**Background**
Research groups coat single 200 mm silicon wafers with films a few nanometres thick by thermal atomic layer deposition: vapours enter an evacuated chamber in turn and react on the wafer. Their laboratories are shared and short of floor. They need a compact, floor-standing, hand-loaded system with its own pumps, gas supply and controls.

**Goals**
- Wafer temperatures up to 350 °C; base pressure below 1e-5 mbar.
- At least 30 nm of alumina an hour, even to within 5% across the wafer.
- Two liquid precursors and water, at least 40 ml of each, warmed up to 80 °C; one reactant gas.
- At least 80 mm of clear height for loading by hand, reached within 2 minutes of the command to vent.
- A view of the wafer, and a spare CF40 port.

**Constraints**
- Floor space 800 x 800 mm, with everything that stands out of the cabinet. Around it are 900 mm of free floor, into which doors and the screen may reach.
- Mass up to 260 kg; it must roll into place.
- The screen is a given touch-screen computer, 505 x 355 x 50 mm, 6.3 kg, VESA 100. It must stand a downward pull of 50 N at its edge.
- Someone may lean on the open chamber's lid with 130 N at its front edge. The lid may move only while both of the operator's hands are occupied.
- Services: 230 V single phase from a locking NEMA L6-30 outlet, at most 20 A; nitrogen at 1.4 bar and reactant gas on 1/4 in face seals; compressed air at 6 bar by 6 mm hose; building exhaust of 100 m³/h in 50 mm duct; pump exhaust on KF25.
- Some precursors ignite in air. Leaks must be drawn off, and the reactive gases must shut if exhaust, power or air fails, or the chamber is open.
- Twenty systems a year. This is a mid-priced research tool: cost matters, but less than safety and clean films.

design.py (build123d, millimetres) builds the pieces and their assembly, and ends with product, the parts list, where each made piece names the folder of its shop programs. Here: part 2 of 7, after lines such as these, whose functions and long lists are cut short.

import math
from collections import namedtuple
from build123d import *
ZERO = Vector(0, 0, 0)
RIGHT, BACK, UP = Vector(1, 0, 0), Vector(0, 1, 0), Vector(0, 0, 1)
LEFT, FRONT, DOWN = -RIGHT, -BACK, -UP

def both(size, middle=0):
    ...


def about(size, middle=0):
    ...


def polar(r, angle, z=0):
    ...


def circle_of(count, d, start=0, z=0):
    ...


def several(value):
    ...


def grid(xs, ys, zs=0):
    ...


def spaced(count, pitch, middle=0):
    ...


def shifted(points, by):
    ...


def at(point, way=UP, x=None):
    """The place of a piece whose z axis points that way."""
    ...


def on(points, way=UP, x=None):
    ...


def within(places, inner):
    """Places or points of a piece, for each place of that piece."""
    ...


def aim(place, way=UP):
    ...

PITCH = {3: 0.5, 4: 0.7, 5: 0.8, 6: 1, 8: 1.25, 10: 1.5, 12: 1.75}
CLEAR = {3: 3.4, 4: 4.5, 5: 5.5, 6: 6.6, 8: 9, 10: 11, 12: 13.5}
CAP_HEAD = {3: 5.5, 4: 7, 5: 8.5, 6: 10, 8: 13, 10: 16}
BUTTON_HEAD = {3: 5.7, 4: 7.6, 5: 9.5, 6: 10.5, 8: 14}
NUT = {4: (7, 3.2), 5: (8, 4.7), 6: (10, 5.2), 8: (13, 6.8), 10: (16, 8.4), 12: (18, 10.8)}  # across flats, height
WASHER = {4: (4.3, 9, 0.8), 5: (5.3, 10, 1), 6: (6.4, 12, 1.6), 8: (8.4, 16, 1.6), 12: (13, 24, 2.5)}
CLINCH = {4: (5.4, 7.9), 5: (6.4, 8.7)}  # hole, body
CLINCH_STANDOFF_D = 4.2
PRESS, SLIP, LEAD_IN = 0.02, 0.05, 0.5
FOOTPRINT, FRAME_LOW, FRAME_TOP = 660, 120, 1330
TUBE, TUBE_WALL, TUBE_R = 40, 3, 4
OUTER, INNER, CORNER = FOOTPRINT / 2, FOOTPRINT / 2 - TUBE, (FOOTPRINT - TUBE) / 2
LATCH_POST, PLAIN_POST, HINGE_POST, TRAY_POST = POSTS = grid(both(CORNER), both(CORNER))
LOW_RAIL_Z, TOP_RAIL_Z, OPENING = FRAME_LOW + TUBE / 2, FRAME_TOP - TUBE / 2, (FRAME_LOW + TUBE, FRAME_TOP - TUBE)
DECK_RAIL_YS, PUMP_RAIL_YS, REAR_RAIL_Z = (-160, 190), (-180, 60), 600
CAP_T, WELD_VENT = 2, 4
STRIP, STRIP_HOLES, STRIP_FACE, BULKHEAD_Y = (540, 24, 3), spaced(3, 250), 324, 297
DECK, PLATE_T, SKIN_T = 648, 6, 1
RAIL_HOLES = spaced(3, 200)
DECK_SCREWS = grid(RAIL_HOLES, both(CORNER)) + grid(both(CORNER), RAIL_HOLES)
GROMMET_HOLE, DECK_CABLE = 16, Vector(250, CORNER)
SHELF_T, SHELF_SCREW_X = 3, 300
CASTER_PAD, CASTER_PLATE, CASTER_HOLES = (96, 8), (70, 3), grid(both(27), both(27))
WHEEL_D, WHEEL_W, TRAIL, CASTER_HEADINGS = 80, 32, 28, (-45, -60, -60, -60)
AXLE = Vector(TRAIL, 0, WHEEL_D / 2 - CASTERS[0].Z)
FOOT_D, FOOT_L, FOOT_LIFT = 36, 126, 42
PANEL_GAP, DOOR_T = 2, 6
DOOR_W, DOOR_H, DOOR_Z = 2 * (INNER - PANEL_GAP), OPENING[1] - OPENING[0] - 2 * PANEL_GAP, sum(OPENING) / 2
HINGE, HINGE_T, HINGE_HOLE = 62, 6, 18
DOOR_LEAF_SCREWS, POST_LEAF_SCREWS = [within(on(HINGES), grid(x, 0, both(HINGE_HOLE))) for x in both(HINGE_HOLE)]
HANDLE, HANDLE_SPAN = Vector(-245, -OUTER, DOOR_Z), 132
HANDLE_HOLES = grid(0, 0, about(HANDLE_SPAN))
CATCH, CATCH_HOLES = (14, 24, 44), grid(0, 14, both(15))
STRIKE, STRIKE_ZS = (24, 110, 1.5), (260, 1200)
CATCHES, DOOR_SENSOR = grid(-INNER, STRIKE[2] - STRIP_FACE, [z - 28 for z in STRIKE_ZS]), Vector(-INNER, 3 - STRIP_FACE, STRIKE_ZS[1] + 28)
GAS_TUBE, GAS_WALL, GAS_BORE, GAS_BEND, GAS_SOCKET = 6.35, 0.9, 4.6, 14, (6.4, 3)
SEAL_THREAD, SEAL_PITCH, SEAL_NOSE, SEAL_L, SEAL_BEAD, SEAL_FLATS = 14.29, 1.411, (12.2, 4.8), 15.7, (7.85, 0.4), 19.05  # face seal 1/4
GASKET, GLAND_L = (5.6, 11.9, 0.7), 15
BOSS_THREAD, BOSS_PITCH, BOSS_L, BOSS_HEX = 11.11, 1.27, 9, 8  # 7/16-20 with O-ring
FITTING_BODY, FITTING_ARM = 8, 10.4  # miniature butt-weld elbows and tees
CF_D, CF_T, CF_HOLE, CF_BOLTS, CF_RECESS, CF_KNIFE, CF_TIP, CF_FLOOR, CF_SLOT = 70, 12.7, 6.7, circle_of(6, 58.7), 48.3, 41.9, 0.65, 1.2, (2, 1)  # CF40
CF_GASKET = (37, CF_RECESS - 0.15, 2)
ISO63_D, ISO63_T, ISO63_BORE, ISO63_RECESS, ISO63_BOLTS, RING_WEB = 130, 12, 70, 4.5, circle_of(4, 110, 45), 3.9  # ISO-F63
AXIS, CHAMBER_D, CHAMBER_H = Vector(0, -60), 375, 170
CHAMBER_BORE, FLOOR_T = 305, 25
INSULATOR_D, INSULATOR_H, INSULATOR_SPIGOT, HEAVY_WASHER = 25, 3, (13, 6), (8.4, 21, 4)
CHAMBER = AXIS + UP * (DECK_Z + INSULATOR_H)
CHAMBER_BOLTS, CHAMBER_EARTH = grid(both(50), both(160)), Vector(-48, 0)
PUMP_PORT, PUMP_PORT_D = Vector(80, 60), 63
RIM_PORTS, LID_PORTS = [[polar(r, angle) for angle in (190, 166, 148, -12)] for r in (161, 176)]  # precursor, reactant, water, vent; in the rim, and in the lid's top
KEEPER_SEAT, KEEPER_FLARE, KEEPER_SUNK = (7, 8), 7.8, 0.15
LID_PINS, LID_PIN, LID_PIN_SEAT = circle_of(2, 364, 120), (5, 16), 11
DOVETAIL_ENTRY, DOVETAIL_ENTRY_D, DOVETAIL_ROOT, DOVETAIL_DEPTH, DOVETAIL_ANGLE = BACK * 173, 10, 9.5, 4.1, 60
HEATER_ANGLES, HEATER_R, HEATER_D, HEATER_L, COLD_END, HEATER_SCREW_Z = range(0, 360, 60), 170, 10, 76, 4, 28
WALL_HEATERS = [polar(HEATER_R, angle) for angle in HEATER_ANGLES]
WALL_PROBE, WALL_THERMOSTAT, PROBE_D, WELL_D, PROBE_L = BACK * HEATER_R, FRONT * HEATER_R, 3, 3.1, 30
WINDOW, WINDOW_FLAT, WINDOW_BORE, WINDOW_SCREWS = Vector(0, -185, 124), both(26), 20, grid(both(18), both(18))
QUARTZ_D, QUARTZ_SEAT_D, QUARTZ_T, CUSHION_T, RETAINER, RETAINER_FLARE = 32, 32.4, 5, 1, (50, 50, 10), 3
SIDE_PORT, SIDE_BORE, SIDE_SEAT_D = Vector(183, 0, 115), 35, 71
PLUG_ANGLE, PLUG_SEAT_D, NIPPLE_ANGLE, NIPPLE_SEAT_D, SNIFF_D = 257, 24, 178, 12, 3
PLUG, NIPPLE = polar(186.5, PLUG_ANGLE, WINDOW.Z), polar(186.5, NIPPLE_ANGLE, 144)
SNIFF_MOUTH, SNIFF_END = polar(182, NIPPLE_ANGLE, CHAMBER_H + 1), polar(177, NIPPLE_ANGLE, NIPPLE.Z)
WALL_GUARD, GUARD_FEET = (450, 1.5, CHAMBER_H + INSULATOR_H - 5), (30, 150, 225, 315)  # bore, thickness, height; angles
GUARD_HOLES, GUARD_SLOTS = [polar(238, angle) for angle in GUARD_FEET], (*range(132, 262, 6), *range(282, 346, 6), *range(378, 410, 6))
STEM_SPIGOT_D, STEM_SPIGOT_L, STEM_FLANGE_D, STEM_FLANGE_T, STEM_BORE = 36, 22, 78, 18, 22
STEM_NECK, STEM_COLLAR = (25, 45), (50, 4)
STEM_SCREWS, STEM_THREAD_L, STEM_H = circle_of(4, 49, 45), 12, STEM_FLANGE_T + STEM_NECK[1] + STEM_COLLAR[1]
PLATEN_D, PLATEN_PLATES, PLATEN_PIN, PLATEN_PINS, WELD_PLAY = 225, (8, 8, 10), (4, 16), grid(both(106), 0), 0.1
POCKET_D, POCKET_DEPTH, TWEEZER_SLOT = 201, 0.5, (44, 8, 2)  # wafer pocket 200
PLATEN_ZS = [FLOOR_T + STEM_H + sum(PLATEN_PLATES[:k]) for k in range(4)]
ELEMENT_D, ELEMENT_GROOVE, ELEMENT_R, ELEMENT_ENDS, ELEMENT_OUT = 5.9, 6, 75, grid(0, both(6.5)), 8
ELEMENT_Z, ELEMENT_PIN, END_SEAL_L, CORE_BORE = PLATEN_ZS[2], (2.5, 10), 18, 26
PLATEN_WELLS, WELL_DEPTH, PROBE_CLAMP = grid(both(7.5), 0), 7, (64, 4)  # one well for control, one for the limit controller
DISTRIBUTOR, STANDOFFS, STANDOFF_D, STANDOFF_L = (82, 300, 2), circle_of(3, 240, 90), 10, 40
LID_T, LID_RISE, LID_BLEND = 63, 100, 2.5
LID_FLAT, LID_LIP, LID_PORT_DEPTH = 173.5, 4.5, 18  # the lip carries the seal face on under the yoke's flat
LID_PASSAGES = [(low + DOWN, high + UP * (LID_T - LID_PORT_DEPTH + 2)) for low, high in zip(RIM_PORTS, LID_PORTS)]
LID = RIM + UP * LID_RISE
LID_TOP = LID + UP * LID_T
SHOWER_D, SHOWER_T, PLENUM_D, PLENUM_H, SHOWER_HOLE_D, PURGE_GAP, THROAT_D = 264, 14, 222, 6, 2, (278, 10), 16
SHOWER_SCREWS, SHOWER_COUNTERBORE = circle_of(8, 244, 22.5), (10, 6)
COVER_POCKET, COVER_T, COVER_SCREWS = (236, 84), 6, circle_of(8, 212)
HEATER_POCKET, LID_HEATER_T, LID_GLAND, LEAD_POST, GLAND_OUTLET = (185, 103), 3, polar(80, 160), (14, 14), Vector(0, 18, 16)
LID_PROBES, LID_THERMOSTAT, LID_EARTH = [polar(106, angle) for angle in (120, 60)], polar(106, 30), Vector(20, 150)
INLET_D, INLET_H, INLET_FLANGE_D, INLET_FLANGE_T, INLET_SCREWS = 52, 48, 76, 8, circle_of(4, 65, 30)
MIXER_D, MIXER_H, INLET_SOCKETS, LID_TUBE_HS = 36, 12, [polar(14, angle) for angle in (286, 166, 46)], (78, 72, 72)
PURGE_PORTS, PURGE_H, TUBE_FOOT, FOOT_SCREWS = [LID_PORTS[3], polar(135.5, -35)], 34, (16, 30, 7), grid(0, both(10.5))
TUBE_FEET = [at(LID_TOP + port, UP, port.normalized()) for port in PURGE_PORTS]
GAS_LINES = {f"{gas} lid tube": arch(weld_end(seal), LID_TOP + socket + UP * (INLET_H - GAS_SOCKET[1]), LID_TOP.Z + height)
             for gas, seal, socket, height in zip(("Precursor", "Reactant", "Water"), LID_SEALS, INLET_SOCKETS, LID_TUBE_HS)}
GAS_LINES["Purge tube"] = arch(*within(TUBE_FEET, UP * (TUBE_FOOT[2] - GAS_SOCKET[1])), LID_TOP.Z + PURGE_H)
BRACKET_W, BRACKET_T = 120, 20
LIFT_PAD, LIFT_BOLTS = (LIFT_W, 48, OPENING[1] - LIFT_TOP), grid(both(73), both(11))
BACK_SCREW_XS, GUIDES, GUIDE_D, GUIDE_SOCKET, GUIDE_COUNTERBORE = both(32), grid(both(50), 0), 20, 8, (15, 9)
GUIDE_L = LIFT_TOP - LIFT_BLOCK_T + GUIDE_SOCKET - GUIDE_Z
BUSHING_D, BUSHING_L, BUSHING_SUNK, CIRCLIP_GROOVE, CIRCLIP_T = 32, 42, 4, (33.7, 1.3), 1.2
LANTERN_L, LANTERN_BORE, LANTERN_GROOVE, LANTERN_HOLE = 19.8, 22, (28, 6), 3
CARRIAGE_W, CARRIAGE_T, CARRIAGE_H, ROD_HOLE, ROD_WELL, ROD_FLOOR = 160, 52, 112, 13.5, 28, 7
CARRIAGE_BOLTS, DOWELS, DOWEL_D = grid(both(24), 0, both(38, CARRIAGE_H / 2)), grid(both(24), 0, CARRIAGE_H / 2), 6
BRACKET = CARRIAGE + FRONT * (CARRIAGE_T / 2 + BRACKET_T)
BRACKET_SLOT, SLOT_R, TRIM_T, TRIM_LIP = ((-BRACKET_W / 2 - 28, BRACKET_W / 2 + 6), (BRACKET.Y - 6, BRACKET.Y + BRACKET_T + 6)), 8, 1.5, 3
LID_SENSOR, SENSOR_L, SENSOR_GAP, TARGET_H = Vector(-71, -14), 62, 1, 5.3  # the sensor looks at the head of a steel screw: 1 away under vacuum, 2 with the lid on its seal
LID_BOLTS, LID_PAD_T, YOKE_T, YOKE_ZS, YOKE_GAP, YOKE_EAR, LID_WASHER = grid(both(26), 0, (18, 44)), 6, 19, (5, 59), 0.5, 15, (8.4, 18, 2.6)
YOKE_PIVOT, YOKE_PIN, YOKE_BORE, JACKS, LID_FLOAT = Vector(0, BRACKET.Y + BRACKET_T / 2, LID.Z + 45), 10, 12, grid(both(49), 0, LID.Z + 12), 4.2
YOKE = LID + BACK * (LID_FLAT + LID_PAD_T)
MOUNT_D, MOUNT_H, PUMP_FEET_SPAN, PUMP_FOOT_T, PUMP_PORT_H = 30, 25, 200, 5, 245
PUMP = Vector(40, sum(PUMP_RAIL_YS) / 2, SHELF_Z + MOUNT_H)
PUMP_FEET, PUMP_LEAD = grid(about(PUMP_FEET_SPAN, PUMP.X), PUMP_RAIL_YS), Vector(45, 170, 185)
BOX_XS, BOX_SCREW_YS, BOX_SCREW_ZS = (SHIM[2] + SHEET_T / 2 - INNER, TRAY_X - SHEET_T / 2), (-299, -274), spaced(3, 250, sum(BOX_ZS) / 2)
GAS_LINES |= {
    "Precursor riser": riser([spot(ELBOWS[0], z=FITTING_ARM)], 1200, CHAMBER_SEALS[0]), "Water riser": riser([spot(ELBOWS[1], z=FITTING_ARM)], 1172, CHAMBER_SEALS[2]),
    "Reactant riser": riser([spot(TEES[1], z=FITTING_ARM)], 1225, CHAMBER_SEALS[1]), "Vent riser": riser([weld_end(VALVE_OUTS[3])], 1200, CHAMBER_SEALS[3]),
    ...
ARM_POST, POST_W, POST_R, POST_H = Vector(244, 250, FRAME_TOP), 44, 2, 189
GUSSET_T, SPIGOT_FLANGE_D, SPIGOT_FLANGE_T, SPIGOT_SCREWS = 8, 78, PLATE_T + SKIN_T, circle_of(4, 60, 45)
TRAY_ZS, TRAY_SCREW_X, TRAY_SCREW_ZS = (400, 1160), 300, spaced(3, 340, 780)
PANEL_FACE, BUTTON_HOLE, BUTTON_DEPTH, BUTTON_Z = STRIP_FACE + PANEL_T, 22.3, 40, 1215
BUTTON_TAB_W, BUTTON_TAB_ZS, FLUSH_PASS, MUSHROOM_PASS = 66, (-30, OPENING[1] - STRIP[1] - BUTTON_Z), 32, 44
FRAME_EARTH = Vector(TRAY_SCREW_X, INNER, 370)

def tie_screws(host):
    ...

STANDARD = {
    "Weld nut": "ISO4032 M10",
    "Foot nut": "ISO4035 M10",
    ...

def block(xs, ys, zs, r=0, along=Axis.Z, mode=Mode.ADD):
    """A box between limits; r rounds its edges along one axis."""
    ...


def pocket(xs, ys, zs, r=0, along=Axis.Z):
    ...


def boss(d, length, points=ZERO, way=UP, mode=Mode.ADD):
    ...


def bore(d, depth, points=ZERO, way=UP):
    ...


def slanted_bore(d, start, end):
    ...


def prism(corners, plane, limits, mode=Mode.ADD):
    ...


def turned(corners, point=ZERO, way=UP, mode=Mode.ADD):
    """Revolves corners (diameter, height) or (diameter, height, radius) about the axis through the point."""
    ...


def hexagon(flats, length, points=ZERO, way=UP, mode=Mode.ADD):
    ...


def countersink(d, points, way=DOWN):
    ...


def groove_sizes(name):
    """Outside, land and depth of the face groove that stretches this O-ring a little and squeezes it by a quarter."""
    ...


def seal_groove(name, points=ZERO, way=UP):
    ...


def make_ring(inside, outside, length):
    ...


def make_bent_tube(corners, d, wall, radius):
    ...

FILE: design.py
def make_screw(kind, d, length, vent=0):
    tip = [(0, -length), (0.8 * d, -length), (d, 0.1 * d - length)]
    with BuildPart() as screw:
        if kind == "ISO4762":
            turned([*tip, (d, 0), (CAP_HEAD[d], 0), (CAP_HEAD[d], 0.9 * d), (0.9 * CAP_HEAD[d], d), (0, d)])
            hexagon(0.8 * d, 0.55 * d, UP * d, DOWN, Mode.SUBTRACT)
        elif kind == "ISO7380":
            turned([*tip, (d, 0), (BUTTON_HEAD[d], 0), (BUTTON_HEAD[d], 0.1 * d), (0.8 * BUTTON_HEAD[d], 0.35 * d), (0.45 * BUTTON_HEAD[d], 0.55 * d), (0, 0.55 * d)])
            hexagon(0.6 * d, 0.35 * d, UP * 0.55 * d, DOWN, Mode.SUBTRACT)
        elif kind == "ISO4017":
            turned([*tip, (d, 0), (0, 0)])
            hexagon(NUT[d][0], 0.66 * d)
        else:
            turned([*tip, *([(d, -0.62 * d), (2.24 * d, 0)] if kind == "ISO10642" else [(d, 0)]), (0, 0)])
            hexagon(0.5 * d, 0.4 * d, ZERO, DOWN, Mode.SUBTRACT)
        if vent:
            bore(vent, length + d, UP * d, DOWN)
    return screw.part


def make_nut(d, flats, height):
    with BuildPart() as nut:
        hexagon(flats, height)
        bore(d, height)
    return nut.part


def make_clinch_nut(d):
    shank, body = CLINCH[d]
    with BuildPart() as nut:
        turned([(d, -0.9), (shank, -0.9), (shank, 0), (body, 0), (body, 2), (d, 2)])
    return nut.part


def make_o_ring(inside, cord):
    with BuildPart() as ring:
        Torus((inside + cord) / 2, cord / 2)
    return ring.part


def make_standard(title):
    kind, size = title.split()
    d, *rest = [float(number) for number in size.lstrip("M").split("x")]
    makers = {"ISO4032": lambda: make_nut(d, *NUT[d]), "ISO4035": lambda: make_nut(d, NUT[d][0], d / 2), "ISO7040": lambda: make_nut(d, NUT[d][0], 1.15 * d),
              "ISO7089": lambda: make_ring(*WASHER[d]), "NYLON": lambda: make_ring(*WASHER[d]), "DIN137": lambda: make_ring(*WASHER[d][:2], 0.5),
              "ISO2338": lambda: make_ring(0, d, *rest), "STUD": lambda: make_ring(0, d, *rest), "STANDOFF": lambda: make_ring(d, CLINCH_STANDOFF_D, *rest),
              "CLINCH": lambda: make_clinch_nut(d), "ORING": lambda: make_o_ring(d, *rest)}
    return makers[kind]() if kind in makers else make_screw(kind, d, *rest)


# ================================================================ lists of the product
PLACES = {}
STAINLESS, MIRROR = ("stainless steel 304", "stainless steel"), ("stainless steel 304", "polished stainless steel")
VACUUM_STEEL, GAS_STEEL = ("stainless steel 304L", "stainless steel"), ("stainless steel 316L", "stainless steel")
ALUMINIUM, POLISHED, ANODISED = [("aluminium 6061-T6", finish) for finish in ("aluminium", "polished aluminium", "grey anodised aluminium")]
BRASS, PLATED_STEEL, PEEK = ("brass C360", "nickel"), ("mild steel S235", "zinc steel"), ("PEEK", "#b9a58a plastic")
BLACK_NYLON, GREY_NYLON, RUBBER = ("nylon PA66", "black plastic"), ("nylon PA66", "light grey plastic"), ("rubber EPDM", "black rubber")


def copies(name, piece, places):
    PLACES[name] = [Pos(place) if isinstance(place, Vector) else place for place in several(places)]
    return [place * piece for place in PLACES[name]]


def standards(name, places):
    return copies(name, make_standard(STANDARD[name]), places)


def every(*names):
    """A piece's name stands for all its copies."""
    return [copy for name in names for copy in ([f"{name}-{k + 1}" for k in range(len(PLACES[name]))] if name in PLACES else [name])]


def some(name, *numbers):
    return [f"{name}-{k}" for k in numbers]


def share(name, k, count):
    """The copies that belong to the k-th unit, which has so many."""
    return some(name, *range(count * (k - 1) + 1, count * k + 1))


def xyz(vector):
    return [round(size, 4) + 0 for size in vector]


def made(folder, stuff, **more):
    return {"folder": folder, "material": stuff[0], "finish": stuff[1], **more}


def standard(name, **more):
    looks = {"ORING": {"material": "rubber FKM"}, "NYLON": {}}
    return {"bought": STANDARD[name], **looks.get(STANDARD[name].split()[0], {"finish": "stainless steel"}), **more}


def bought(title, grams, stuff, *threads, **more):
    return {"bought": title, "grams": grams, "material": stuff[0], "finish": stuff[1], **({"threads": sum(threads, [])} if threads else {}), **more}


def male(d, length, points=ZERO, way=DOWN, pitch=None):
    return [{"male": True, "d": d, "pitch": pitch or PITCH[d], "from": xyz(p), "to": xyz(p + way * length)} for p in several(points)]


def female(*sizes, **more):
    return [{**thread, "male": False} for thread in male(*sizes, **more)]


def joined(kind, ones, others):
    """Copy by copy; where there are fewer others, each takes its share."""
    ones, others = every(*several(ones)), every(*several(others))
    return [[one, others[k * len(others) // len(ones)], kind] for k, one in enumerate(ones)]


def chain(kind, *names):
    return [[a, b, kind] for a, b in zip(every(*names), every(*names)[1:])]


def first(*names):
    return {"put": every(*names)}


def put(way, travel, *names, **more):
    return {"put": every(*names), "from": xyz(way), "travel": travel, **more}


def in_turn(way, travel, *names):
    return [put(way, travel, *several(name)) for name in names]


def singly(way, travel, *names):
    return in_turn(way, travel, *every(*names))


def place_of(copy):
    name, _, number = copy.rpartition("-")
    return PLACES[name][int(number) - 1]


def axially(travel, *names, way=UP):
    """Each piece along its own axis; copies that point the same way go in together."""
    steps = []
    for name in names:
        ways = {}
        for copy in every(*several(name)):
            ways.setdefault(tuple(xyz(aim(place_of(copy), way))), []).append(copy)
        steps += [put(direction, travel, *group) for direction, group in ways.items()]
    return steps


def led(moves, *names, **more):
    return {"put": every(*names), "path": [xyz(move) for move in moves], **more}


def group(name, *steps):
    return {"group": name, "steps": list(steps)}


def joint(name, kind, base, moves, point, axis, limits=None, **more):
    return {"name": name, "type": kind, "on": base, "moves": moves, "at": xyz(point), "axis": xyz(axis), **({"range": list(limits)} if limits else {}), **more}


def stop(name, value, *pair):
    return {"joint": name, "at": value, "between": every(*pair)}


def drive(name, pair, rated, peak, speed, **more):
    return {"joint": name, "by": every(*pair), "rated": rated, "peak": peak, "speed": speed, **more}


# ================================================================ frame, deck and door
def square_tube(plane, length):
    with BuildSketch(plane) as section:
        RectangleRounded(TUBE, TUBE, TUBE_R)
        RectangleRounded(TUBE - 2 * TUBE_WALL, TUBE - 2 * TUBE_WALL, TUBE_R - TUBE_WALL, mode=Mode.SUBTRACT)
    extrude(section.sketch, length)


def make_post(corner, *holes):
    """holes: size, places and the face that they lie in."""
    with BuildPart() as post:
        square_tube(Plane.XY.offset(FRAME_LOW), FRAME_TOP - CAP_T - FRAME_LOW)
        for d, points, face in holes:
            bore(d, TUBE, [p - face * p.dot(face) for p in shifted(points, -corner)], face)
    return post.part


def make_hinge_post():
    return make_post(HINGE_POST, (5, POST_LEAF_SCREWS, FRONT), (5, grid(TRAY_SCREW_X, 0, TRAY_SCREW_ZS), BACK))


def make_latch_post():
    return make_post(LATCH_POST, (4, within(on([*CATCHES, DOOR_SENSOR]), CATCH_HOLES), RIGHT), (5, grid(0, BOX_SCREW_YS[0], BOX_SCREW_ZS), RIGHT))


def make_tray_post():
    return make_post(TRAY_POST, (5, grid(TRAY_SCREW_X, 0, [*TRAY_SCREW_ZS, FRAME_EARTH.Z]), FRONT))


def make_plain_post():
    return make_post(ZERO, (WELD_VENT, UP * LOW_RAIL_Z, RIGHT))


def make_rail(d, points, through=None):
    """Holes in the top wall; through: size and place of one through both walls."""
    with BuildPart() as rail:
        square_tube(Plane.YZ.offset(-INNER), 2 * INNER)
        bore(d, TUBE, points)
        if through:
            bore(through[0], TUBE, Vector(through[1], 0, -TUBE / 2))
    return rail.part


def make_top_rail():
    return make_rail(5, grid(RAIL_HOLES, 0))


def make_cable_rail():
    return make_rail(5, grid(RAIL_HOLES, 0), (GROMMET_HOLE + 4, DECK_CABLE.X))


def make_foot_rail():
    return make_rail(CLEAR[10], DOWN * TUBE / 2)


def make_shelf_rail():
    return make_rail(5, grid(RAIL_HOLES, CORNER - SHELF_SCREW_X))


def make_pump_rail():
    return make_rail(6, grid(about(PUMP_FEET_SPAN, PUMP.X), 0))


def make_cross_rail():
    return make_rail(WELD_VENT, LEFT * (INNER - TUBE))


def make_plate(size, d=0, holes=(), r=2):
    """A flat rectangle about the origin, with holes of one size."""
    with BuildPart() as plate:
        block(about(size[0]), about(size[1]), (0, size[2]), r)
        if holes:
            bore(d, size[2], holes)
    return plate.part


def make_post_cap():
    return make_plate((TUBE - 2, TUBE - 2, CAP_T), r=TUBE_R)


def make_panel_strip():
    return make_plate(STRIP, 5, grid(STRIP_HOLES, 0))


def make_button_tab():
    with BuildPart() as tab:
        block(about(BUTTON_TAB_W), BUTTON_TAB_ZS, (0, STRIP[2]), 2)
        bore(BUTTON_HOLE, STRIP[2])
    return tab.part


def make_caster_pad():
    return make_plate((CASTER_PAD[0], *CASTER_PAD), 6, CASTER_HOLES, 5)


def make_lift_pad():
    return make_plate(LIFT_PAD, 8, LIFT_BOLTS, 5)


def make_gusset():
    return make_plate((2 * (INNER - ARM_POST.X), 2 * (INNER - ARM_POST.Y), GUSSET_T), 6, SPIGOT_SCREWS, 4)


def deck_sheet(t):
    block(about(DECK), about(DECK), (0, t), 4)
    bore(ISO63_D + 10, t, shifted([ZERO, PUMP_PORT], AXIS))
    bore(28, t, shifted([*RIM_PORTS, WALL_PROBE, WALL_THERMOSTAT], AXIS))
    bore(20, t, shifted(WALL_HEATERS, AXIS))
    bore(INSULATOR_SPIGOT[0] + 0.4, t, shifted(CHAMBER_BOLTS, AXIS))
    bore(SPIGOT_FLANGE_D + 1, t, Vector(ARM_POST.X, ARM_POST.Y))
    bore(GROMMET_HOLE + 4.4, t, DECK_CABLE)
    pocket(*BRACKET_SLOT, (0, t), SLOT_R)


def make_load_plate():
    with BuildPart() as plate:
        deck_sheet(PLATE_T)
        bore(CLEAR[5], PLATE_T, DECK_SCREWS)
        bore(5, PLATE_T, shifted(GUARD_HOLES, AXIS))
        countersink(5, shifted(DECK_SCREWS, UP * PLATE_T))
    return plate.part


def make_deck_skin():
    with BuildPart() as skin:
        deck_sheet(SKIN_T)
        bore(CLEAR[5], SKIN_T, shifted(GUARD_HOLES, AXIS))
    return skin.part


def make_slot_trim():
    t = PLATE_T + SKIN_T

    def grown(by):
        return [(low - by, high + by) for low, high in BRACKET_SLOT]

    with BuildPart() as trim:
        block(*BRACKET_SLOT, (0, t), SLOT_R)
        for zs in ((-TRIM_T, 0), (t, t + TRIM_T)):
            block(*grown(TRIM_LIP), zs, SLOT_R + TRIM_LIP)
        pocket(*grown(-TRIM_T), (-TRIM_T, t + TRIM_T), SLOT_R - TRIM_T)
    return trim.part


def make_rail_liner():
    shank, length = GROMMET_HOLE + 4.1, TUBE + PLATE_T + SKIN_T + 4
    with BuildPart() as liner:
        turned([(GROMMET_HOLE, 0), (GROMMET_HOLE + 3, -2), (24, -2), (24, 0), (shank, 0), (shank, length - 1), (shank - 1, length), (GROMMET_HOLE, length)])
    return liner.part


def make_shelf():
    with BuildPart() as shelf:
        block(both(SHELF_SCREW_X + 8), about(DOOR_W), (0, SHELF_T), 4)
        bore(CLEAR[5], SHELF_T, grid(both(SHELF_SCREW_X), RAIL_HOLES))
        bore(CLEAR[6], SHELF_T, PUMP_FEET)
        for x in spaced(8, 20, -180):  # the cooling air comes in here
            for y in spaced(3, 150, -60):
                pocket(about(8, x), about(70, y), (0, SHELF_T), 3)
    return shelf.part


def make_caster_plate():
    with BuildPart() as plate:
        block(about(CASTER_PLATE[0]), about(CASTER_PLATE[0]), (-CASTER_PLATE[1], 0), 8)
        boss(56, 10, way=DOWN)
        boss(12, 18, way=DOWN)
        bore(CLEAR[6], CASTER_PLATE[1], CASTER_HOLES, DOWN)
    return plate.part


def make_caster_fork():
    cheek = WHEEL_W / 2 + 2
    with BuildPart() as fork:
        prism([(-24, -14), (30, -14), (TRAIL + 14, AXLE.Z - 12, 10), (TRAIL - 12, AXLE.Z - 12, 10)], Plane.XZ, both(cheek + 3))
        pocket(both(80), both(cheek), (-100, -18))
        boss(56, 8, DOWN * 10, DOWN)
        bore(12.1, 18, way=DOWN)
        boss(10, 2 * cheek + 12, AXLE + FRONT * (cheek + 6), BACK)
        # the side brake's rocking pedal
        block(both(30, TRAIL), (-cheek - 6, -cheek - 3), both(8, AXLE.Z), 5, Axis.Y)
        for x in both(22, TRAIL):
            block(both(8, x), (-cheek - 18, -cheek - 4), (AXLE.Z + 2, AXLE.Z + 5))
    return fork.part


def make_caster_wheel():
    hub, tread = WHEEL_W / 2 + 1.9, WHEEL_W / 2
    with BuildPart() as wheel:
        turned([(10.1, -hub), (24, -hub), (24, -tread), (WHEEL_D, -tread, 6), (WHEEL_D, tread, 6), (24, tread), (24, hub), (10.1, hub)], way=BACK)
    return wheel.part


def make_levelling_foot():
    with BuildPart() as foot:
        turned([(0, 0), (FOOT_D, 0), (FOOT_D, 3), (14, 8), (10, 8), (10, FOOT_L), (0, FOOT_L)])
        hexagon(13, 6, UP * 7)
    return foot.part


def make_door():
    with BuildPart() as door:
        block(about(DOOR_W), about(DOOR_H), (0, DOOR_T), 3)
        bore(CLEAR[5], DOOR_T, [Vector(p.X, p.Z - DOOR_Z) for p in DOOR_LEAF_SCREWS])
        bore(CLEAR[6], DOOR_T, grid(HANDLE.X, about(HANDLE_SPAN)))
    return door.part


def make_hinge_leaf(side):
    """The post's leaf (side 1) has the outer knuckles and the pin, the door's leaf the middle knuckle."""
    room, middle = both(HINGE_T + 0.3), HINGE / 4
    with BuildPart() as leaf:
        prism([(0, -HINGE / 2), (side * HINGE / 2, -HINGE / 2, 9), (side * HINGE / 2, HINGE / 2, 9), (0, HINGE / 2)], Plane.XZ, (-HINGE_T, 0))
        boss(2 * HINGE_T - 0.2, HINGE, DOWN * HINGE / 2)
        for zs in [both(middle + 0.05)] if side > 0 else [(-HINGE, -middle), (middle, HINGE)]:
            pocket(room, room, zs)
        boss(6 if side > 0 else 6.1, HINGE, DOWN * HINGE / 2, mode=Mode.ADD if side > 0 else Mode.SUBTRACT)
        holes = grid(side * HINGE_HOLE, 0, both(HINGE_HOLE))
        bore(CLEAR[5], HINGE_T, holes, BACK)
        countersink(5, holes, BACK)
    return leaf.part


def make_hinge_plate():
    return make_plate((20, HINGE - 6, 4), 5, grid(0, both(HINGE_HOLE)))


def make_strike_plate():
    return make_plate(STRIKE)


def make_door_handle():
    end, inner = HANDLE_SPAN / 2 + 9, HANDLE_SPAN / 2 - 9
    with BuildPart() as handle:
        prism([(0, -end), (-38, -end, 18), (-38, end, 18), (0, end), (0, inner), (-28, inner, 8), (-28, -inner, 8), (0, -inner)], Plane.YZ, both(8))
        bore(6, 12, HANDLE_HOLES, FRONT)
    return handle.part


def make_catch():
    with BuildPart() as catch:
        block((0, CATCH[0]), (0, CATCH[1]), about(CATCH[2]), 2, Axis.X)
        bore(CLEAR[4], CATCH[0], CATCH_HOLES, RIGHT)
    return catch.part


def strips(way, face, zs):
    """The two strips of an opening, which stand on its lower rail and hang from its upper one."""
    return [at(way * (face - STRIP[2]) + UP * z, way) for z in (zs[0] + STRIP[1] / 2, zs[1] - STRIP[1] / 2)]


REAR_OPENING, BULKHEAD_OPENING = (REAR_RAIL_Z + TUBE / 2, OPENING[1]), (OPENING[0], REAR_RAIL_Z - TUBE / 2)
STRIPS = [*strips(FRONT, STRIP_FACE, OPENING), *strips(LEFT, STRIP_FACE, OPENING), *strips(RIGHT, STRIP_FACE, OPENING),
          *strips(BACK, STRIP_FACE, REAR_OPENING), *strips(BACK, BULKHEAD_Y, BULKHEAD_OPENING)]


# ================================================================ gas fittings
def bead(tip, toward):
    """The corners of a face seal's bead, from the bore outward."""
    d, face = SEAL_BEAD[0], tip - toward * SEAL_BEAD[1]
    return [(GAS_BORE, face), (d - 1.4, face), (d - 0.4, tip), (d + 0.4, tip), (d + 1.4, face)]


def male_seal(root, way):
    nose, length = SEAL_NOSE
    turned([(GAS_BORE, 0), *bead(SEAL_L, 1), (nose, SEAL_L - SEAL_BEAD[1]), (nose, SEAL_L - length), (SEAL_THREAD, SEAL_L - length), (SEAL_THREAD, 0)], root, way)


def seal_thread(root, way):
    return male(SEAL_THREAD, SEAL_L - SEAL_NOSE[1], root, way, SEAL_PITCH)


def make_connector(length=BOSS_HEX, plug=False):
    with BuildPart() as connector:
        hexagon(SEAL_FLATS, length)
        bore(groove_sizes("Boss seal")[0], groove_sizes("Boss seal")[2])
        boss(BOSS_THREAD, BOSS_L + 2, UP * 2, DOWN)
        if not plug:
            bore(GAS_BORE, BOSS_L + length, DOWN * BOSS_L)
            male_seal(UP * length, UP)
    return connector.part


def make_gland_nut():
    with BuildPart() as nut:
        hexagon(SEAL_FLATS, 20.6, DOWN * 12.7)
        bore(SEAL_THREAD, 12.7 + SEAL_BEAD[1], DOWN * 12.7)
        turned([*bead(0, -1), (8.9, 10), (GAS_TUBE, 10), (GAS_TUBE, GLAND_L), (GAS_BORE, GLAND_L)])
        bore(GAS_BORE, GLAND_L)
    return nut.part


def make_gas_tube(name):
    return make_bent_tube(shifted(GAS_LINES[name], -GAS_LINES[name][0]), GAS_TUBE, GAS_WALL, GAS_BEND)


def make_weld_fitting(*ways):
    with BuildPart() as fitting:
        block(about(FITTING_BODY), about(FITTING_BODY), about(FITTING_BODY))
        for way in ways:
            boss(GAS_TUBE, FITTING_ARM, way=way)
        for way in ways:
            bore(GAS_BORE - 0.1 * (way == RIGHT), FITTING_ARM + GAS_BORE / 2, -way * GAS_BORE / 2, way)
    return fitting.part


def connector(title, grams, length):
    return bought(title, grams, GAS_STEEL, seal_thread(UP * length, UP), male(BOSS_THREAD, BOSS_L, pitch=BOSS_PITCH))


GLAND_NUT = bought("face seal 1/4 in female nut on weld gland", 32, GAS_STEEL, female(SEAL_THREAD, 11.7, DOWN, pitch=SEAL_PITCH))
SEAL_GASKET = bought("face seal gasket 1/4 in with retainer clip", 0.5, GAS_STEEL)
THERMOCOUPLE = bought("thermocouple type K, 3 mm, in an M8x1 fitting", 20, STAINLESS, male(8, 8, pitch=1))
CUT_OUT = bought("screw-in thermal cut-out 160 C, 230 V 10 A, M8x1", 30, STAINLESS, male(8, 8, pitch=1))


# ================================================================ chamber
def wells(points, way):
    bore(WELL_D, PROBE_L, points, way)
    bore(8, 10, points, way)


def make_chamber():
    rim, wall = UP * CHAMBER_H, (CHAMBER_D - CHAMBER_BORE) / 2
    groove, mouth = 2 * DOVETAIL_ENTRY.length, DOVETAIL_ROOT - 2 * DOVETAIL_DEPTH / math.tan(math.radians(DOVETAIL_ANGLE))
    with BuildPart() as chamber:
        turned([(STEM_SPIGOT_D, 0), (CHAMBER_D, 0), (CHAMBER_D, CHAMBER_H - 1), (CHAMBER_D - 2, CHAMBER_H), (CHAMBER_BORE, CHAMBER_H), (CHAMBER_BORE, FLOOR_T, 3),
                (STEM_SPIGOT_D + 2 * LEAD_IN, FLOOR_T), (STEM_SPIGOT_D, FLOOR_T - LEAD_IN)])
        # rim: lid seal, gas crossings with their keepers' seats, pins, leak-test hole
        turned([(groove - mouth, 0), (groove - DOVETAIL_ROOT, -DOVETAIL_DEPTH), (groove + DOVETAIL_ROOT, -DOVETAIL_DEPTH), (groove + mouth, 0)], rim, mode=Mode.SUBTRACT)
        bore(DOVETAIL_ENTRY_D, DOVETAIL_DEPTH, DOVETAIL_ENTRY + rim, DOWN)
        for d, depth in (groove_sizes("Rim seal")[::2], KEEPER_SEAT, (GAS_BORE, CHAMBER_H)):
            bore(d, depth, shifted(RIM_PORTS, rim), DOWN)
        bore(LID_PIN[0] - PRESS, LID_PIN_SEAT, shifted(LID_PINS, rim), DOWN)
        slanted_bore(SNIFF_D, SNIFF_MOUTH, SNIFF_END)
        # floor and underside
        bore(5, 10, shifted(STANDOFFS, UP * FLOOR_T), DOWN)
        bore(PUMP_PORT_D, FLOOR_T, PUMP_PORT)
        bore(ISO63_BORE, ISO63_RECESS, PUMP_PORT)
        bore(8, 16, shifted(ISO63_BOLTS, PUMP_PORT) + CHAMBER_BOLTS)
        bore(CLEAR[5], FLOOR_T, STEM_SCREWS)
        bore(HEATER_D, HEATER_L, WALL_HEATERS)
        bore(BOSS_THREAD, BOSS_L + 2, RIM_PORTS)
        bore(5, 11, CHAMBER_EARTH)
        wells([WALL_PROBE, WALL_THERMOSTAT], UP)
        # window
        pocket(about(CHAMBER_D), (-CHAMBER_D, WINDOW.Y), [WINDOW.Z + z for z in WINDOW_FLAT])
        bore(WINDOW_BORE, wall, WINDOW, BACK)
        bore(QUARTZ_SEAT_D, QUARTZ_T + CUSHION_T, WINDOW, BACK)
        seal_groove("Window seal", WINDOW + BACK * (QUARTZ_T + CUSHION_T), BACK)
        bore(4, 12, within(at(WINDOW, FRONT), WINDOW_SCREWS), BACK)
        # side port, heater screws, plug and nipple
        bore(SIDE_SEAT_D, wall, SIDE_PORT, RIGHT)
        bore(SIDE_BORE, wall, SIDE_PORT, LEFT)
        bore(6, 16, within(at(SIDE_PORT, RIGHT, UP), CF_BOLTS), LEFT)
        for angle in HEATER_ANGLES:
            bore(6, wall, polar(HEATER_R + 3, angle, HEATER_SCREW_Z), polar(1, angle))
        for point, angle, seat, thread, depth in ((PLUG, PLUG_ANGLE, PLUG_SEAT_D, BOSS_THREAD, BOSS_L + 2), (NIPPLE, NIPPLE_ANGLE, NIPPLE_SEAT_D, 5, 12)):
            bore(seat, 2, point, polar(1, angle))
            bore(thread, depth, point, polar(-1, angle))
        bore(GAS_BORE, wall, PLUG, polar(-1, PLUG_ANGLE))
    return chamber.part


def make_seal_keeper():
    """Pressed into the rim; its flared head lies over the O-ring's inner edge, so that the rising lid can't pull the ring out."""
    d, top = KEEPER_SEAT[0] + 0.04, KEEPER_SEAT[1] - KEEPER_SUNK
    with BuildPart() as keeper:
        turned([(GAS_BORE, 0), (d - 0.6, 0), (d, 0.6), (d, top - 0.6), (KEEPER_FLARE, top - 0.2), (KEEPER_FLARE, top), (GAS_BORE, top)])
    return keeper.part


def make_chamber_guard():
    """Stands on the deck round the hot wall, open at the lift, the spare port, the window and the test nipple."""
    (inside, t, height), r = WALL_GUARD, WALL_GUARD[0] / 2
    with BuildPart() as guard:
        add(make_ring(inside, inside + 2 * t, height))
        with Locations(*[Rot(Z=angle) * Pos(r + 13, 0, t / 2) for angle in GUARD_FEET]):
            Box(24, 16, t)
        bore(CLEAR[5], t, GUARD_HOLES)
        with Locations(*[Rot(Z=angle) * Pos(r, 0, 72) for angle in GUARD_SLOTS]):
            Box(10, 8, 110, mode=Mode.SUBTRACT)
        pocket(both(125), (0, inside), (0, height))
        pocket((0, inside), both(45), (SIDE_PORT.Z + INSULATOR_H - 50, height))
        pocket(both(30), (-inside, 0), both(30, WINDOW.Z + INSULATOR_H), 4, Axis.Y)
        bore(16, inside, UP * (NIPPLE.Z + INSULATOR_H), polar(1, NIPPLE_ANGLE))
    return guard.part


def make_chamber_insulator():
    d, length = INSULATOR_SPIGOT
    with BuildPart() as insulator:
        turned([(CLEAR[8], -length), (d, -length), (d, 0), (INSULATOR_D, 0), (INSULATOR_D, INSULATOR_H), (CLEAR[8], INSULATOR_H)])
    return insulator.part


def make_window_retainer():
    t = RETAINER[2]
    with BuildPart() as retainer:
        add(make_plate(RETAINER, CLEAR[4], WINDOW_SCREWS, 3))
        turned([(0, 0), (WINDOW_BORE, 0), (WINDOW_BORE, t - RETAINER_FLARE), (WINDOW_BORE + 2 * RETAINER_FLARE, t), (0, t)], mode=Mode.SUBTRACT)
    return retainer.part


def make_window_cushion():
    return make_ring(24, QUARTZ_D, CUSHION_T)


def knife_edge():
    """Radius and height of the knife's foot at the wall, of its tip, and of its inner foot."""
    tip, fall = CF_T - CF_TIP, (CF_RECESS - CF_KNIFE) / 2 * math.tan(math.radians(20))
    return [(CF_RECESS / 2, tip - fall), (CF_KNIFE / 2, tip), (CF_KNIFE / 2 - 0.2, CF_T - CF_FLOOR)]


def make_port_blank():
    with BuildPart() as blank:
        turned([(0, 0), (CF_D - 2 * LEAD_IN, 0), (CF_D, LEAD_IN), (CF_D, CF_T), (CF_RECESS, CF_T), *[(2 * r, z) for r, z in knife_edge()], (0, CF_T - CF_FLOOR)])
        pocket(about(CF_SLOT[0]), (CF_RECESS / 2 - 1, CF_D), (CF_T - CF_SLOT[1], CF_T))
        pocket(about(CF_SLOT[0]), (1 - CF_RECESS / 2, -CF_D), (CF_T - CF_SLOT[1], CF_T))
        bore(CF_HOLE, CF_T, CF_BOLTS)
    return blank.part


def make_port_flange():
    with BuildPart() as flange:
        add(make_port_blank())
        bore(SIDE_BORE, CF_T)
        seal_groove("Port seal")
    return flange.part


def make_probe(d, length):
    """A sensor in its screw-in fitting; d is its head's diameter, length the height of the head's top above the seat."""
    with BuildPart() as probe:
        turned([(0, -PROBE_L), (PROBE_D, -PROBE_L), (PROBE_D, -8), (8, -8), (8, 14), (d, 14), (d, length), (0, length)])
        hexagon(12, 12)
    return probe.part


def make_test_nipple():
    with BuildPart() as nipple:
        turned([(0, -6), (5, -6), (5, 10), (6.5, 10), (5, 16), (6.5, 16), (4.5, 24), (0, 24)])
        hexagon(8, 5)
        bore(2.5, 30, DOWN * 6)
    return nipple.part


def make_distributor():
    with BuildPart() as distributor:
        add(make_ring(*DISTRIBUTOR))
        bore(16, DISTRIBUTOR[2], circle_of(24, 268, 7.5))
        bore(CLEAR[5], DISTRIBUTOR[2], STANDOFFS)
    return distributor.part


def make_distributor_standoff():
    return make_ring(CLEAR[5], STANDOFF_D, STANDOFF_L)


def make_platen_stem():
    spigot, neck_top = STEM_SPIGOT_D - 2 * SLIP, STEM_FLANGE_T + STEM_NECK[1]
    with BuildPart() as stem:
        turned([(STEM_BORE, -STEM_SPIGOT_L), (spigot - 2, -STEM_SPIGOT_L), (spigot, 1 - STEM_SPIGOT_L), (spigot, 0), (STEM_FLANGE_D, 0), (STEM_FLANGE_D, STEM_FLANGE_T),
                (STEM_NECK[0], STEM_FLANGE_T), (STEM_NECK[0], neck_top), (STEM_COLLAR[0], neck_top), (STEM_COLLAR[0], STEM_H), (STEM_BORE, STEM_H)])
        seal_groove("Stem seal")
        bore(5, STEM_THREAD_L, STEM_SCREWS)
    return stem.part

def make_platen_base():
    with BuildPart() as base:
        add(make_ring(STEM_BORE, PLATEN_D, PLATEN_PLATES[0]))
        bore(PLATEN_PIN[0] + WELD_PLAY, PLATEN_PLATES[0], PLATEN_PINS)
    return base.part


def element_loop(start):
    """Out from the middle, once round, and back."""
    y, knee = ELEMENT_ENDS[1].Y, 14
    centre = Vector(math.sqrt((ELEMENT_R - knee) ** 2 - (y + knee) ** 2), y + knee)
    with BuildLine() as loop:
        Line((start, y), (centre.X, y))
        RadiusArc((centre.X, y), centre.normalized() * ELEMENT_R, -knee)
        ThreePointArc(centre.normalized() * ELEMENT_R, BACK * ELEMENT_R, LEFT * ELEMENT_R)
        mirror(about=Plane.XZ)
    return loop.wire()


def element_groove(z):
    """Half round, in the face at that height."""
    with BuildSketch(Plane(at(ELEMENT_ENDS[1] + UP * z, RIGHT))) as section:
        Circle(ELEMENT_GROOVE / 2)
    sweep(section.sketch, Pos(Z=z) * element_loop(0), mode=Mode.SUBTRACT)


def make_platen_core():
    t = PLATEN_PLATES[1]
    with BuildPart() as core:
        add(make_ring(CORE_BORE, PLATEN_D, t))
        element_groove(t)
        bore(PLATEN_PIN[0] - PRESS, t, PLATEN_PINS)
    return core.part


def make_platen_element():
    knee, drop = 8, DOWN * (ELEMENT_Z + ELEMENT_OUT)
    with BuildPart() as element:
        with BuildLine() as path:
            add(element_loop(2 * knee))
            for end in ELEMENT_ENDS:
                FilletPolyline(end + drop, end, end + RIGHT * 2 * knee, radius=knee)
        with BuildSketch(Plane(ELEMENT_ENDS[0] + drop)):
            Circle(ELEMENT_D / 2)
        sweep(path=path.wire())
        boss(*ELEMENT_PIN, shifted(ELEMENT_ENDS, drop), DOWN)
    return element.part


def make_element_terminal():
    with BuildPart() as terminal:
        boss(ELEMENT_D, END_SEAL_L)
        bore(*ELEMENT_PIN)
    return terminal.part


def make_platen_top():
    t, (length, width, depth) = PLATEN_PLATES[2], TWEEZER_SLOT
    with BuildPart() as top:
        boss(PLATEN_D, t)
        bore(POCKET_D, POCKET_DEPTH, UP * t, DOWN)
        with BuildSketch(Plane((0, -PLATEN_D / 2, t))):
            SlotOverall(length, width, rotation=90)
        extrude(amount=-depth, mode=Mode.SUBTRACT)
        bore(PLATEN_PIN[0] + WELD_PLAY, t, PLATEN_PINS)
        bore(WELL_D, WELL_DEPTH, PLATEN_WELLS)
        element_groove(0)
        with Locations(*on(ELEMENT_ENDS, LEFT)):
            Sphere(ELEMENT_GROOVE / 2, 0, 90, align=(Align.CENTER, Align.CENTER, Align.MIN), mode=Mode.SUBTRACT)
    return top.part


def make_probe_clamp():
    """Closes the stem, steadies the element's ends, and takes the two sprung probes."""
    with BuildPart() as clamp:
        boss(*PROBE_CLAMP)
        for d, holes in ((CLEAR[5], STEM_SCREWS), (ELEMENT_D + 0.5, ELEMENT_ENDS), (6, PLATEN_WELLS)):
            bore(d, PROBE_CLAMP[1], holes)
    return clamp.part


def make_platen_probe():
    length = PROBE_CLAMP[1] + PLATEN_ZS[2] + WELL_DEPTH
    with BuildPart() as probe:
        turned([(0, -length), (PROBE_D, -length), (PROBE_D, -5), (6, -5), (6, 0), (8, 0), (8, 30), (0, 30)])
        hexagon(9, 6, UP * 12)
    return probe.part


def make_wafer():
    with BuildPart() as wafer:
        boss(200, 0.725)
        prism([(0, 99), (2, 101), (-2, 101)], Plane.XY, (0, 1), Mode.SUBTRACT)
    return wafer.part


# ================================================================ lid
def make_lid():
    top, shelf, pilot = UP * LID_T, LID_T - COVER_T, SHOWER_D + 0.2
    with BuildPart() as lid:
        turned([(THROAT_D, SHOWER_T), (pilot, SHOWER_T), (pilot, PURGE_GAP[1]), PURGE_GAP, (PURGE_GAP[0], 0), (CHAMBER_D - 2, 0), (CHAMBER_D, 1),
                (CHAMBER_D, LID_T, LID_BLEND), (THROAT_D, LID_T)])
        for (outer, inner), floor in ((COVER_POCKET, shelf), (HEATER_POCKET, shelf - LID_HEATER_T)):
            turned([(inner, floor), (outer, floor), (outer, LID_T), (inner, LID_T)], mode=Mode.SUBTRACT)
        pocket(about(CHAMBER_D), (LID_FLAT, CHAMBER_D), (LID_LIP, LID_T))
        bore(8, 20, shifted(LID_BOLTS, BACK * LID_FLAT), FRONT)
        bore(GAS_BORE, LID_T, PURGE_PORTS[1])
        bore(GAS_BORE, LID_PORT_DEPTH, shifted(LID_PORTS, top), DOWN)
        for passage in LID_PASSAGES:
            slanted_bore(GAS_BORE, *passage)
        bore(BOSS_THREAD, BOSS_L + 2, shifted(LID_PORTS[:3], top), DOWN)
        wells(shifted([*LID_PROBES, LID_THERMOSTAT], UP * shelf), DOWN)
        bore(8, 15, shifted(COVER_SCREWS, UP * shelf), DOWN)
        bore(5, 11, shifted([*INLET_SCREWS, LID_EARTH], top), DOWN)
        bore(4, 8, shifted(tie_screws("Lid"), -LID), DOWN)
        bore(3, 7, shifted(within(TUBE_FEET, FOOT_SCREWS), -LID), DOWN)
        bore(5, 10, shifted(SHOWER_SCREWS, UP * SHOWER_T))
        for pin in LID_PINS:
            turned([(0, 0), (LID_PIN[0] + 3.5, 0), (LID_PIN[0] + 0.5, 1.5), (LID_PIN[0] + 0.5, 7), (0, 7)], pin, mode=Mode.SUBTRACT)
    return lid.part


def make_showerhead():
    with BuildPart() as showerhead:
        turned([(0, 0), (SHOWER_D - 1, 0), (SHOWER_D, LEAD_IN), (SHOWER_D, SHOWER_T - 1), (SHOWER_D - 2, SHOWER_T), (PLENUM_D, SHOWER_T),
                (PLENUM_D, SHOWER_T - PLENUM_H, 1), (0, SHOWER_T - PLENUM_H)])
        bore(SHOWER_HOLE_D, SHOWER_T, [hole for k in range(1, 6) for hole in circle_of(6 * k, 40 * k)])
        bore(CLEAR[5], SHOWER_T, SHOWER_SCREWS)
        bore(*SHOWER_COUNTERBORE, SHOWER_SCREWS)
    return showerhead.part


def make_lid_heater():
    """Its leads leave through a threaded post."""
    with BuildPart() as heater:
        add(make_ring(HEATER_POCKET[1] + 1, HEATER_POCKET[0] - 1, LID_HEATER_T))
        boss(*LEAD_POST, LID_GLAND)
        boss(10, LEAD_POST[1] + 8, LID_GLAND)
    return heater.part


def make_heater_gland():
    with BuildPart() as gland:
        boss(LEAD_POST[0], GLAND_OUTLET.Z + 7)
        hexagon(11, GLAND_OUTLET.Y, UP * GLAND_OUTLET.Z, BACK)
        bore(10, 10)
    return gland.part


def make_heater_cover():
    with BuildPart() as cover:
        add(make_ring(COVER_POCKET[1] + 1, COVER_POCKET[0] - 1, COVER_T))
        bore(CLEAR[8], COVER_T, COVER_SCREWS)
        bore(15, COVER_T, [*LID_PROBES, LID_THERMOSTAT, LID_GLAND])
    return cover.part


def make_cover_screw():
    with BuildPart() as screw:
        with Locations(UP * WASHER[8][2]):
            add(make_screw("ISO4762", 8, 20))
        boss(*WASHER[8][1:])
    return screw.part


def make_inlet_block():
    with BuildPart() as inlet:
        turned([(MIXER_D, 0), (INLET_FLANGE_D, 0), (INLET_FLANGE_D, INLET_FLANGE_T), (INLET_D, INLET_FLANGE_T, 1), (INLET_D, INLET_H - 1), (INLET_D - 2, INLET_H),
                (0, INLET_H), (0, MIXER_H), (MIXER_D, MIXER_H, 1)])
        seal_groove("Inlet seal")
        bore(CLEAR[5], INLET_FLANGE_T, INLET_SCREWS)
        bore(GAS_BORE, INLET_H, INLET_SOCKETS)
        bore(*GAS_SOCKET, shifted(INLET_SOCKETS, UP * INLET_H), DOWN)
    return inlet.part


def make_tube_foot():
    with BuildPart() as foot:
        add(make_plate(TUBE_FOOT, CLEAR[3], FOOT_SCREWS, 3))
        seal_groove("Foot seal")
        bore(GAS_BORE, TUBE_FOOT[2])
        bore(*GAS_SOCKET, UP * TUBE_FOOT[2], DOWN)
    return foot.part


WINDOW_FACE, PORT_FACE, PLUG_FACE = at(CHAMBER + WINDOW, FRONT), at(CHAMBER + SIDE_PORT, RIGHT, UP), at(CHAMBER + PLUG, polar(1, PLUG_ANGLE), UP)
BLANK_BACK, FLIP = PORT_FACE * Pos(Z=2 * (CF_T - CF_TIP) + CF_GASKET[2]), Rot(X=180)
STEM, CLAMP_FACE, LID_SHELF = CHAMBER + UP * FLOOR_T, CHAMBER + DOWN * PROBE_CLAMP[1], LID_TOP + DOWN * COVER_T
HEATER_GLAND = LID_SHELF + LID_GLAND + UP * (LEAD_POST[1] - LID_HEATER_T)


# ================================================================ lid lift
def make_lid_pad():
    middle = sum(YOKE_ZS) / 2
    return make_plate((BRACKET_W, YOKE_ZS[1] - YOKE_ZS[0], LID_PAD_T), CLEAR[8], [Vector(p.X, p.Z - middle) for p in LID_BOLTS], 3)


def make_lid_yoke():
    inside, pivot = BRACKET_W / 2 + YOKE_GAP, YOKE_PIVOT - YOKE
    with BuildPart() as yoke:
        block(both(inside + YOKE_EAR), (0, pivot.Y + 12), YOKE_ZS)
        pocket(both(inside), (YOKE_T, 3 * YOKE_T), YOKE_ZS)
        bore(CLEAR[8], YOKE_T, LID_BOLTS, BACK)
        bore(YOKE_BORE, 2 * BRACKET_W, pivot + LEFT * BRACKET_W, RIGHT)
    return yoke.part


def make_yoke_pivot():
    shoulder = YOKE_EAR + 2 * YOKE_GAP
    with BuildPart() as pivot:
        turned([(0, -13), (8, -13), (8, 0), (YOKE_PIN, 0), (YOKE_PIN, shoulder), (16, shoulder), (16, shoulder + 7), (0, shoulder + 7)])
        hexagon(5, 4, UP * (shoulder + 7), DOWN, Mode.SUBTRACT)
    return pivot.part


def make_lift_bracket():
    with BuildPart() as bracket:
        block(about(BRACKET_W), (0, BRACKET_T), (0, LID.Z + YOKE_ZS[1] - BRACKET.Z))
        bore(CLEAR[8], BRACKET_T, CARRIAGE_BOLTS, BACK)
        bore(DOWEL_D + PRESS, BRACKET_T, DOWELS, BACK)
        bore(LID_WASHER[1] + 2, BRACKET_T, shifted(LID_BOLTS, UP * (LID.Z - BRACKET.Z)), BACK)
        bore(8, BRACKET_T, shifted(JACKS, DOWN * BRACKET.Z), BACK)
        for way in (LEFT, RIGHT):
            bore(8, 16, YOKE_PIVOT - BRACKET - way * BRACKET_W / 2, way)
        bore(4, 8, shifted(tie_screws("Lift bracket"), -BRACKET), RIGHT)
    return bracket.part


def make_carriage():
    sunk, (groove, width), face = BUSHING_SUNK, CIRCLIP_GROOVE, FRONT * CARRIAGE_T / 2
    end = [(0, 0), (BUSHING_D + 2 * LEAD_IN, 0), (BUSHING_D, LEAD_IN), (BUSHING_D, sunk - width), (groove, sunk - width), (groove, sunk), (BUSHING_D, sunk)]
    with BuildPart() as carriage:
        block(about(CARRIAGE_W), about(CARRIAGE_T), (0, CARRIAGE_H))
        for guide in GUIDES:
            turned(end + [(d, CARRIAGE_H - z) for d, z in reversed(end)], guide, mode=Mode.SUBTRACT)
            bore(6, CARRIAGE_W, guide + UP * CARRIAGE_H / 2, guide.normalized())
        bore(ROD_HOLE, ROD_FLOOR)
        bore(8, 18, LID_SENSOR)
        bore(ROD_WELL, CARRIAGE_H, UP * ROD_FLOOR)
        bore(8, 17, shifted(CARRIAGE_BOLTS, face), BACK)
        bore(DOWEL_D - PRESS, 12, shifted(DOWELS, face), BACK)
    return carriage.part


def make_lantern_ring():
    d, root, (low, high) = BUSHING_D - 0.2, LANTERN_GROOVE[0], about(LANTERN_GROOVE[1], LANTERN_L / 2)
    with BuildPart() as ring:
        turned([(LANTERN_BORE, 0), (d, 0), (d, low), (root, low), (root, high), (d, high), (d, LANTERN_L), (LANTERN_BORE, LANTERN_L)])
        bore(LANTERN_HOLE, d, Vector(0, -d / 2, LANTERN_L / 2), BACK)
    return ring.part


def make_circlip():
    with BuildPart() as clip:
        add(make_ring(27, CIRCLIP_GROOVE[0], CIRCLIP_T))
        pocket(both(4), (0, BUSHING_D), (0, CIRCLIP_T))
    return clip.part


def make_grease_nipple():
    with BuildPart() as nipple:
        turned([(0, -5.5), (6, -5.5), (6, 3), (4.5, 5), (6.5, 8), (4, 10), (0, 10)])
        hexagon(7, 3)
    return nipple.part


def make_guide_rod():
    end = [(0, 19), (8, 19), (8, 0), (GUIDE_D - 2 * LEAD_IN, 0), (GUIDE_D, LEAD_IN)]
    with BuildPart() as rod:
        turned(end + [(d, GUIDE_L - z) for d, z in reversed(end)])
    return rod.part
